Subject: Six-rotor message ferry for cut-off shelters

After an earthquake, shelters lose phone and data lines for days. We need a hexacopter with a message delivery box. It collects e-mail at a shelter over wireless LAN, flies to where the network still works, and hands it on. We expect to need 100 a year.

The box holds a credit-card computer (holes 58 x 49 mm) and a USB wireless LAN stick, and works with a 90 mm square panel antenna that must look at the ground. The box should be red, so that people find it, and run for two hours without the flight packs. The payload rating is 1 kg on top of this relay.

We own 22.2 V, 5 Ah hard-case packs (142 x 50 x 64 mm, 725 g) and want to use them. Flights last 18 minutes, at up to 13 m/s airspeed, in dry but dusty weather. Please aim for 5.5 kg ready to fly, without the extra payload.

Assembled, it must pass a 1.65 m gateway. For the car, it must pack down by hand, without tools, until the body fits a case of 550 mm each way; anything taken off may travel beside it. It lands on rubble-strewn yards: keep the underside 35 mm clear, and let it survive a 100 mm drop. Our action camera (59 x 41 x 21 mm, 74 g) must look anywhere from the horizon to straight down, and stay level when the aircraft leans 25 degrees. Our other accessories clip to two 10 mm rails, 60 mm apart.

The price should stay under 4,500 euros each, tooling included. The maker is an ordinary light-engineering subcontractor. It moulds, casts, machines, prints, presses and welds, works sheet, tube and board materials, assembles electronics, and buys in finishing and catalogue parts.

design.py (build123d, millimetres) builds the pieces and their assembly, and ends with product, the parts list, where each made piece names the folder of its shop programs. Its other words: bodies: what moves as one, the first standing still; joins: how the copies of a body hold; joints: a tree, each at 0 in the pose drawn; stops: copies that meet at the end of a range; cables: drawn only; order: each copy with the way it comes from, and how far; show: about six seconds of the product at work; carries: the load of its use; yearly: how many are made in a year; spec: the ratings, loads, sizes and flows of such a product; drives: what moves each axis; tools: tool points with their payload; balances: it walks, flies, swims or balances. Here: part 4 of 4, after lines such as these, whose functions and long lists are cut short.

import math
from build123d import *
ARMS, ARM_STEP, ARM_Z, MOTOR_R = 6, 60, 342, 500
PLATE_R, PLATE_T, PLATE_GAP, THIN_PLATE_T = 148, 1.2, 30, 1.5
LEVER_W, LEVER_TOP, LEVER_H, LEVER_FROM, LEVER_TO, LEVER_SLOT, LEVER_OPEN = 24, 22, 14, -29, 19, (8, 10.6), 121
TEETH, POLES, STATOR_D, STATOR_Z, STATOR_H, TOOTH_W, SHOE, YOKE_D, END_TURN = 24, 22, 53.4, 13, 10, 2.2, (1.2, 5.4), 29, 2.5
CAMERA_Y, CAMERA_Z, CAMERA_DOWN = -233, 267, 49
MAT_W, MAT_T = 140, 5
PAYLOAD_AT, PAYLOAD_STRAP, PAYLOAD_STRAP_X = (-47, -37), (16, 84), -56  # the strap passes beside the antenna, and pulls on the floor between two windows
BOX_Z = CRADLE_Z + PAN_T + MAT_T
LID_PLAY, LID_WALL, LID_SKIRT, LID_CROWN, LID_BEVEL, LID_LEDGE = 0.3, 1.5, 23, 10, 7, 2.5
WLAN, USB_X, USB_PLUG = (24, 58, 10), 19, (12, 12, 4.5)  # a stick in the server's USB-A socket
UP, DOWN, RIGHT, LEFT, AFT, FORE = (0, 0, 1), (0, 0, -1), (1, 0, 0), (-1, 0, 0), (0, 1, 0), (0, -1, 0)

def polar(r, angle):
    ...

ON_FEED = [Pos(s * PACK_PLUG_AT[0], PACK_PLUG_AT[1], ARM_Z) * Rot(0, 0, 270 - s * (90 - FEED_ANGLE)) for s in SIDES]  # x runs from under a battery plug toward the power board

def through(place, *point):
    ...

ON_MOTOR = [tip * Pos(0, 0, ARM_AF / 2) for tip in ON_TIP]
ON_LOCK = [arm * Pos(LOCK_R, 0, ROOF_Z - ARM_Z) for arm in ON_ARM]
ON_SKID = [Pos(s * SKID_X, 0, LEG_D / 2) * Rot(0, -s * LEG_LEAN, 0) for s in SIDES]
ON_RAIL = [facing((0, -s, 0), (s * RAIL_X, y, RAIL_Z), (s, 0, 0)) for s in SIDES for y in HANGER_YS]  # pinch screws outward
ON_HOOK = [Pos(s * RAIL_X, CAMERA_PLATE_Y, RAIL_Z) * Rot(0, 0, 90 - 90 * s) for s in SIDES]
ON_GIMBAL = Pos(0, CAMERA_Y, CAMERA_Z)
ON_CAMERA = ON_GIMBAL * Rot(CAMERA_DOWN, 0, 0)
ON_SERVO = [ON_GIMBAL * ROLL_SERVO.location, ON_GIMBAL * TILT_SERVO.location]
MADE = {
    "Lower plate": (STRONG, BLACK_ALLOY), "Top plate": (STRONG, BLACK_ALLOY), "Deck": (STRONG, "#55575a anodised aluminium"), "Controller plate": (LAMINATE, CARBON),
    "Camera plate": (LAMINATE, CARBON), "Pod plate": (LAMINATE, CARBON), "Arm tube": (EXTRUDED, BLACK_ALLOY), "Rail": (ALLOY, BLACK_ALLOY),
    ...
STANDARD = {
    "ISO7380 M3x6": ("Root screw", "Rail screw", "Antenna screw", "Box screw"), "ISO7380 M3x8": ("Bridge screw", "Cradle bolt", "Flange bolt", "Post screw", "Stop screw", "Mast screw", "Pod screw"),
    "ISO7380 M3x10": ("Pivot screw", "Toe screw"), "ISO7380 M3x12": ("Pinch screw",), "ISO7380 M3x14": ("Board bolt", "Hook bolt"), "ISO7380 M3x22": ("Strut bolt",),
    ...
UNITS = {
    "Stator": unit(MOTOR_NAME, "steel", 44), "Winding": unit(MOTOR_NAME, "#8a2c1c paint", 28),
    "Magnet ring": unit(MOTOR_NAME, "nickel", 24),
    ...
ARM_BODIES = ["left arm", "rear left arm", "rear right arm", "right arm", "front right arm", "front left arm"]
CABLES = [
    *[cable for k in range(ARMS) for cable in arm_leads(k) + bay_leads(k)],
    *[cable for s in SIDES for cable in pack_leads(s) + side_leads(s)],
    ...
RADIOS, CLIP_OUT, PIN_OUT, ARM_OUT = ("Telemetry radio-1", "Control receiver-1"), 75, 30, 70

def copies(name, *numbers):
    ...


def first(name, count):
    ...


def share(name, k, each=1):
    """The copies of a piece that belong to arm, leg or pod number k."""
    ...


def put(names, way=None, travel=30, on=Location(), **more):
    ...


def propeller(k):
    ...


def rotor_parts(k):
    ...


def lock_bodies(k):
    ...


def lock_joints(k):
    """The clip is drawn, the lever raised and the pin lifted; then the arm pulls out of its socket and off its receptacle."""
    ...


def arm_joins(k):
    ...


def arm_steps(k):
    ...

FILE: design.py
def gear_steps(side):
    on, both = ON_SKID[side], lambda name: share(name, side, 2)
    return {"group": f"leg {side + 1}", "steps": [
        put(f"Skid-{side + 1}"), put(both("Rivet nut"), UP, 20, on), *[put(cap, way) for cap, way in zip(both("Skid cap"), (AFT, FORE))],
        put(both("Skid joint"), UP, 30, on), put(both("Joint screw"), UP, 50, on), put(both("Strut"), UP, 40, on), put(both("Strut bolt"), FORE), put(both("Strut nut"), AFT, 15),
        put(both("Leg socket"), UP, 40, on), put(share("Socket bolt", side, 4), FORE), put(share("Socket nut", side, 4), AFT, 15),
        put(f"Whip antenna-{side + 1}", FORE), put(both("Whip tie"), in_place="tied")]}


def pod_steps(k):
    return [put(f"Pod plate-{k + 1}", DOWN), put(share("Pod screw", k, 2), DOWN), put(RADIOS[k], DOWN), put(f"Pod dome-{k + 1}", DOWN), put(share("Dome screw", k, 2), UP)]


def lock_steps(k):
    n, on = k + 1, ON_LOCK[k]
    return [put(f"@arm {n}", RIGHT, ARM_OUT, on), put(f"Lock pin-{n}", UP), put(f"Lock lever-{n}", UP), put(share("Lock barrel", k, 2), UP),
            put(f"Lock axle-{n}", FORE, 55, on), put(share("Axle clip", k, 2), UP, 15), put(f"Spring clip-{n}", RIGHT, 30, on)]


ORDER = [
    *[step for k in range(ARMS) for step in arm_steps(k)], gear_steps(0), gear_steps(1),
    {"group": "relay", "steps": [
        put("Relay box-1"), put(first("Box insert", 4), DOWN), put("Antenna jack-1", RIGHT, 15), put("Jack nut-1", LEFT), put("Link socket-1", LEFT),
        put("Charging socket-1", LEFT), put("Charging nut-1", RIGHT, 15),
        put(["Relay battery-1", "Relay regulator-1"], UP, 150), put("Relay shelf-1", UP, 100), put(first("Shelf screw", 4), UP, 100), put("Server-1", UP, 100),
        put(first("Server screw", 4), UP, 100), put("Wireless LAN unit-1", path=[[0, -USB_PLUG[1] - 1, 0], [0, 0, 100]]), put("Relay switch-1", LEFT)]},
    {"group": "cradle", "steps": [
        put("Cradle floor-1"), put("Panel antenna-1", DOWN), put(first("Antenna screw", 4), UP), put("Left cradle side-1", RIGHT), put("Right cradle side-1", LEFT), put("Cradle back-1", AFT),
        put(share("Cradle bolt", 0, 5), RIGHT), put(share("Cradle bolt", 1, 5), LEFT), put(share("Cradle nut", 0, 5), LEFT, 15), put(share("Cradle nut", 1, 5), RIGHT, 15),
        put(copies("Cradle bolt", 11, 12), DOWN), put(copies("Cradle nut", 11, 12), UP), put("Cradle mat-1", FORE, 220),
        put("Payload strap-1", in_place="threaded")]},
    {"group": "lid", "steps": [put("Box lid-1"), put(first("Status lamp", 2), DOWN), put("Vent grille-1", UP)]},
    {"group": "camera frame", "steps": [put("Camera frame-1"), put("Pivot insert-1", RIGHT)]},
    {"group": "camera mount", "steps": [
        put("Roll bracket-1"), *[put([f"Roll bearing outer ring-{n}", f"Roll bearing inner ring-{n}"], FORE) for n in (2, 1)],
        put(["Servo case-1", "Servo output-1"], AFT), put(share("Servo screw", 0, 2), AFT), put("Camera yoke-1", FORE), put("Hub screw-1", FORE),
        put("@camera frame", FORE, 50), put(["Servo case-2", "Servo output-2"], LEFT), put(share("Servo screw", 1, 2), LEFT), put("Hub screw-2", RIGHT, 15),
        put("Pivot bush-1", RIGHT), put("Pivot screw-1", RIGHT), put("Camera-1", FORE, 30, ON_CAMERA), put("Camera tie-1", in_place="tied"), put("Camera plug-1", AFT, 10, ON_CAMERA)]},
    {"group": "camera plate", "steps": [
        put("Camera plate-1"), put("@camera mount", DOWN), put(first("Bracket screw", 2), UP), put(first("Camera damper", 4), UP), put(first("Rail hook", 2), UP)]},
    *[{"group": f"fuse {n}", "steps": [put(f"Fuse holder-{n}"), put(f"Pack fuse-{n}", RIGHT, 20, feed)]} for n, feed in enumerate(ON_FEED, 1)],
    {"group": "top", "steps": [
        put("Top plate-1"), put("Hub edging-1", UP), *[put(f"Rim edging-{n}", LEFT, 10, feed) for n, feed in enumerate(ON_FEED, 1)], put("Voltage alarm-1", UP),
        put(first("Deck post", 4), UP), put(share("Post screw", 0, 4), DOWN), put(first("Battery stop", 4), UP), put(first("Stop screw", 4), DOWN)]},
    {"group": "deck", "steps": [put("Deck-1"), put("Mast-1", UP), put("Mast screw-1", DOWN)]},
    put("Lower plate-1"), put("Nose edging-1", UP), put(first("Root socket", ARMS), UP), put(first("Root screw", 4 * ARMS), DOWN), put(first("Rail clamp", 4), DOWN), put(first("Rail screw", 8), UP),
    put(first("Rail", 2), FORE, 240), put(first("Rail cap", 2), FORE), *[put(f"Pinch screw-{n}", RIGHT, 14, place) for n, place in enumerate(ON_RAIL, 1)],

    put(first("Board spacer", 4), UP), put("Power board-1", UP), put(first("Board bolt", 4), UP), put(first("Board nut", 4), DOWN),
    put("@cradle", DOWN), put(first("Flange bolt", 4), UP), put(first("Flange nut", 4), DOWN, 10), put(first("Leg brace", 4), UP), put(first("Toe screw", 4), DOWN), put(first("Speed controller", ARMS), UP),
    put(first("Damper", 4), UP), put("Controller plate-1", UP), put("Controller pad-1", UP), put("Flight controller-1", UP),
    *[put(f"@stop {k + 1}", path=[[0, 0, PLATE_T], [*polar(-10, ARM_STEP * k), 0], [0, 0, 40]]) for k in range(ARMS)], put("@fuse 1", UP, 40), put("@fuse 2", UP, 40),
    put("@top", UP, 60), put(share("Root screw", 2, 2 * ARMS), UP), put(first("Lock bridge", ARMS), UP), put(first("Bridge screw", 2 * ARMS), UP), put("Main tie-1", in_place="tied"),
    put("@leg 1", DOWN), put(share("Socket screw", 0, 4), UP, 45), put("@leg 2", DOWN), put(share("Socket screw", 1, 4), UP, 45),
    *[step for k in range(ARMS) for step in lock_steps(k)],
    put("@camera plate", FORE, 60), *[step for n, place in enumerate(ON_HOOK, 1) for step in (put(f"Hook bolt-{n}", RIGHT, 16, place), put(f"Hook nut-{n}", LEFT, 10, place))],
    put("@relay", path=[[0, 0, MAT_T + 1], [0, -260, 0]]), put(first("Box screw", 4), DOWN, 15), put("Link plug-1", LEFT, 15), put("@lid", path=[[0, 0, LID_SKIRT + 1], [0, -240, 0]]),
    *pod_steps(0), *pod_steps(1), put("Power module-1", RIGHT), put("Module tie-1", in_place="tied"),
    put("@deck", UP), put(share("Post screw", 1, 4), UP), put("Satellite receiver-1", UP),
    put(first("Battery pad", 2), UP), put(first("Flight battery", 2), UP, 80), put(first("Battery strap", 2), in_place="threaded"), put(first("Battery plug", 2) + ["Arming plug-1"], UP),
    put(first("Propeller adapter", ARMS), UP), put([propeller(k) for k in range(ARMS)], UP), put(first("Propeller cap", ARMS), UP), put(first("Propeller screw", 2 * ARMS), UP),
]
ROTORS = ["left rotor", "rear left rotor", "rear right rotor", "right rotor", "front right rotor", "front left rotor"]


def spun(turns):
    return {name: 360 * turns for name in ROTORS}


product = {
    "name": "Six-rotor message ferry",
    "yearly": 100,
    "pieces": {**{name: {"folder": name.lower().replace(" ", "_"), "material": material, "finish": finish} for name, (material, finish) in MADE.items()},
               **{name: {"bought": size} for size, names in STANDARD.items() for name in names}, **UNITS},
    "bodies": {"frame": ["Lower plate-1"], **{name: parts for k in range(ARMS) for name, parts in lock_bodies(k).items()}, **{name: rotor_parts(k) for k, name in enumerate(ROTORS)},
               "camera yoke": ["Camera yoke-1", *first("Roll bearing inner ring", 2), "Servo output-1", "Hub screw-1", "Servo case-2", *share("Servo screw", 1, 2)],
               "camera": ["Camera frame-1", "Servo output-2", "Hub screw-2", "Pivot insert-1", "Pivot bush-1", "Pivot screw-1", "Camera-1", "Camera plug-1", "Camera tie-1"]},
    "joins": [
        *[join for k in range(ARMS) for join in arm_joins(k)],
        *[[cap, f"Skid-{k + 1}", "glue"] for k in range(2) for cap in share("Skid cap", k, 2)], *[[f"Rail cap-{n}", f"Rail-{n}", "glue"] for n in (1, 2)],
        *[[f"Rail clamp-{n}", f"Rail-{rail}", "clamp"] for n, rail in enumerate((1, 1, 2, 2), 1)], *[[f"Rail hook-{n}", f"Rail-{n}", "clamp"] for n in (1, 2)],
        *[[name, held, "snap"] for k in range(2) for name in share("Camera damper", k, 2) for held in (f"Rail hook-{k + 1}", "Camera plate-1")],
        *[join for n in (1, 2) for join in ([f"Roll bearing outer ring-{n}", "Roll bracket-1", "glue"], [f"Roll bearing inner ring-{n}", "Camera yoke-1", "glue"])],
        *[[nut, f"Skid-{k + 1}", "crimp"] for k in range(2) for nut in share("Rivet nut", k, 2)],
        *[[tie, held, "tie"] for k in range(2) for tie in share("Whip tie", k, 2) for held in (f"Whip antenna-{k + 1}", f"Strut-{2 * k + 2}")],
        ["Module tie-1", "Power module-1", "tie"], ["Module tie-1", "Strut-1", "tie"], ["Camera tie-1", "Camera-1", "tie"], ["Camera tie-1", "Camera frame-1", "tie"],
        ["Pivot insert-1", "Camera frame-1", "press"], *[[name, "Relay box-1", "press"] for name in first("Box insert", 4)],  # knurled, and melted in
        ["Cradle mat-1", "Cradle floor-1", "glue"], ["Payload strap-1", "Cradle floor-1", "tie"], ["Hub edging-1", "Top plate-1", "snap"], ["Nose edging-1", "Lower plate-1", "snap"], ["Main tie-1", "Top plate-1", "tie"],
        *[join for n in (1, 2) for join in ([f"Rim edging-{n}", "Top plate-1", "glue"], [f"Pack fuse-{n}", f"Fuse holder-{n}", "glue"])],
        ["Box lid-1", "Relay box-1", "snap"], ["Link socket-1", "Relay box-1", "snap"], ["Relay switch-1", "Relay box-1", "snap"],
        *[[name, "Box lid-1", "glue"] for name in ["Vent grille-1", *first("Status lamp", 2)]],
        ["Relay battery-1", "Relay box-1", "glue"], ["Relay regulator-1", "Relay box-1", "glue"], ["Wireless LAN unit-1", "Relay shelf-1", "glue"],
        *[[name, plate, "snap"] for name in first("Damper", 4) for plate in ("Lower plate-1", "Controller plate-1")],
        ["Controller pad-1", "Controller plate-1", "glue"], ["Flight controller-1", "Controller pad-1", "glue"],
        ["Satellite receiver-1", "Mast-1", "glue"], ["Voltage alarm-1", "Top plate-1", "glue"], ["Telemetry radio-1", "Pod plate-1", "glue"], ["Control receiver-1", "Pod plate-2", "glue"],
        *[join for n in (1, 2) for join in ([f"Battery pad-{n}", "Top plate-1", "glue"], [f"Battery strap-{n}", f"Flight battery-{n}", "tie"], [f"Battery strap-{n}", "Top plate-1", "tie"])]],
    "joints": [
        *[joint for k in range(ARMS) for joint in lock_joints(k)],
        *[{"name": name, "type": "hinge", "on": ARM_BODIES[k], "moves": name, "at": list(through(ON_MOTOR[k], 0, 0, STATOR_Z)), "axis": (UP, DOWN)[k % 2]} for k, name in enumerate(ROTORS)],
        {"name": "camera roll", "type": "hinge", "on": "frame", "moves": "camera yoke", "at": list(ON_SERVO[0].position), "axis": AFT, "range": [-30, 30]},
        {"name": "camera tilt", "type": "hinge", "on": "camera yoke", "moves": "camera", "at": list(ON_GIMBAL.position), "axis": RIGHT, "range": [-20 - CAMERA_DOWN, 90 - CAMERA_DOWN]}],
    "stops": [{"joint": f"lock lever {n}", "at": at, "between": [f"Lock lever-{n}", f"Lock bridge-{n}"]} for n in range(1, ARMS + 1) for at in (0, LEVER_OPEN)],
    "drives": [  # 240 rpm/V is 0.04 N m an ampere: 0.6 N m at 15 A, 0.9 N m at 23 A; the propeller takes 0.26 N m at 2700 rpm in hover and 0.75 N m at 4500 rpm
        *[{"joint": name, "by": [f"Stator-{k + 1}", f"Magnet ring-{k + 1}"], "rated": 0.6, "peak": 0.9, "speed": 4500 * 6} for k, name in enumerate(ROTORS)],
        *[{"joint": name, "by": [f"Servo case-{n}", f"Servo output-{n}"], "rated": 0.12, "peak": 0.27, "speed": 60} for n, name in enumerate(("camera roll", "camera tilt"), 1)]],
    "tools": [{"on": "Cradle floor-1", "at": [*PAYLOAD_AT, BOX_Z], "payload_kg": 1}],
    "carries": [{"on": ["Cradle floor-1"], "newtons": 10}],
    "balances": True,
    "cables": CABLES,
    "order": ORDER,
    "show": [{"move": spun(1), "seconds": 1},
             {"move": {**spun(4), "camera tilt": -CAMERA_DOWN - 10}, "seconds": 1.3, "steady": True},
             {"move": {**spun(7), "camera roll": 25}, "seconds": 1, "steady": True},
             {"move": {**spun(11), "camera roll": -25}, "seconds": 1.3, "steady": True},
             {"move": {**spun(15), "camera roll": 0, "camera tilt": 90 - CAMERA_DOWN}, "seconds": 1.4, "steady": True}],
    "spec": {"grams": 5500,
             "volts": 22.2, "watts": 570, "run_hours": 0.3,
             "loads": [{"on": f"Motor base-{k + 1}", "newtons": 30, "way": UP} for k in range(ARMS)]},  # full thrust, at 4500 rpm
}
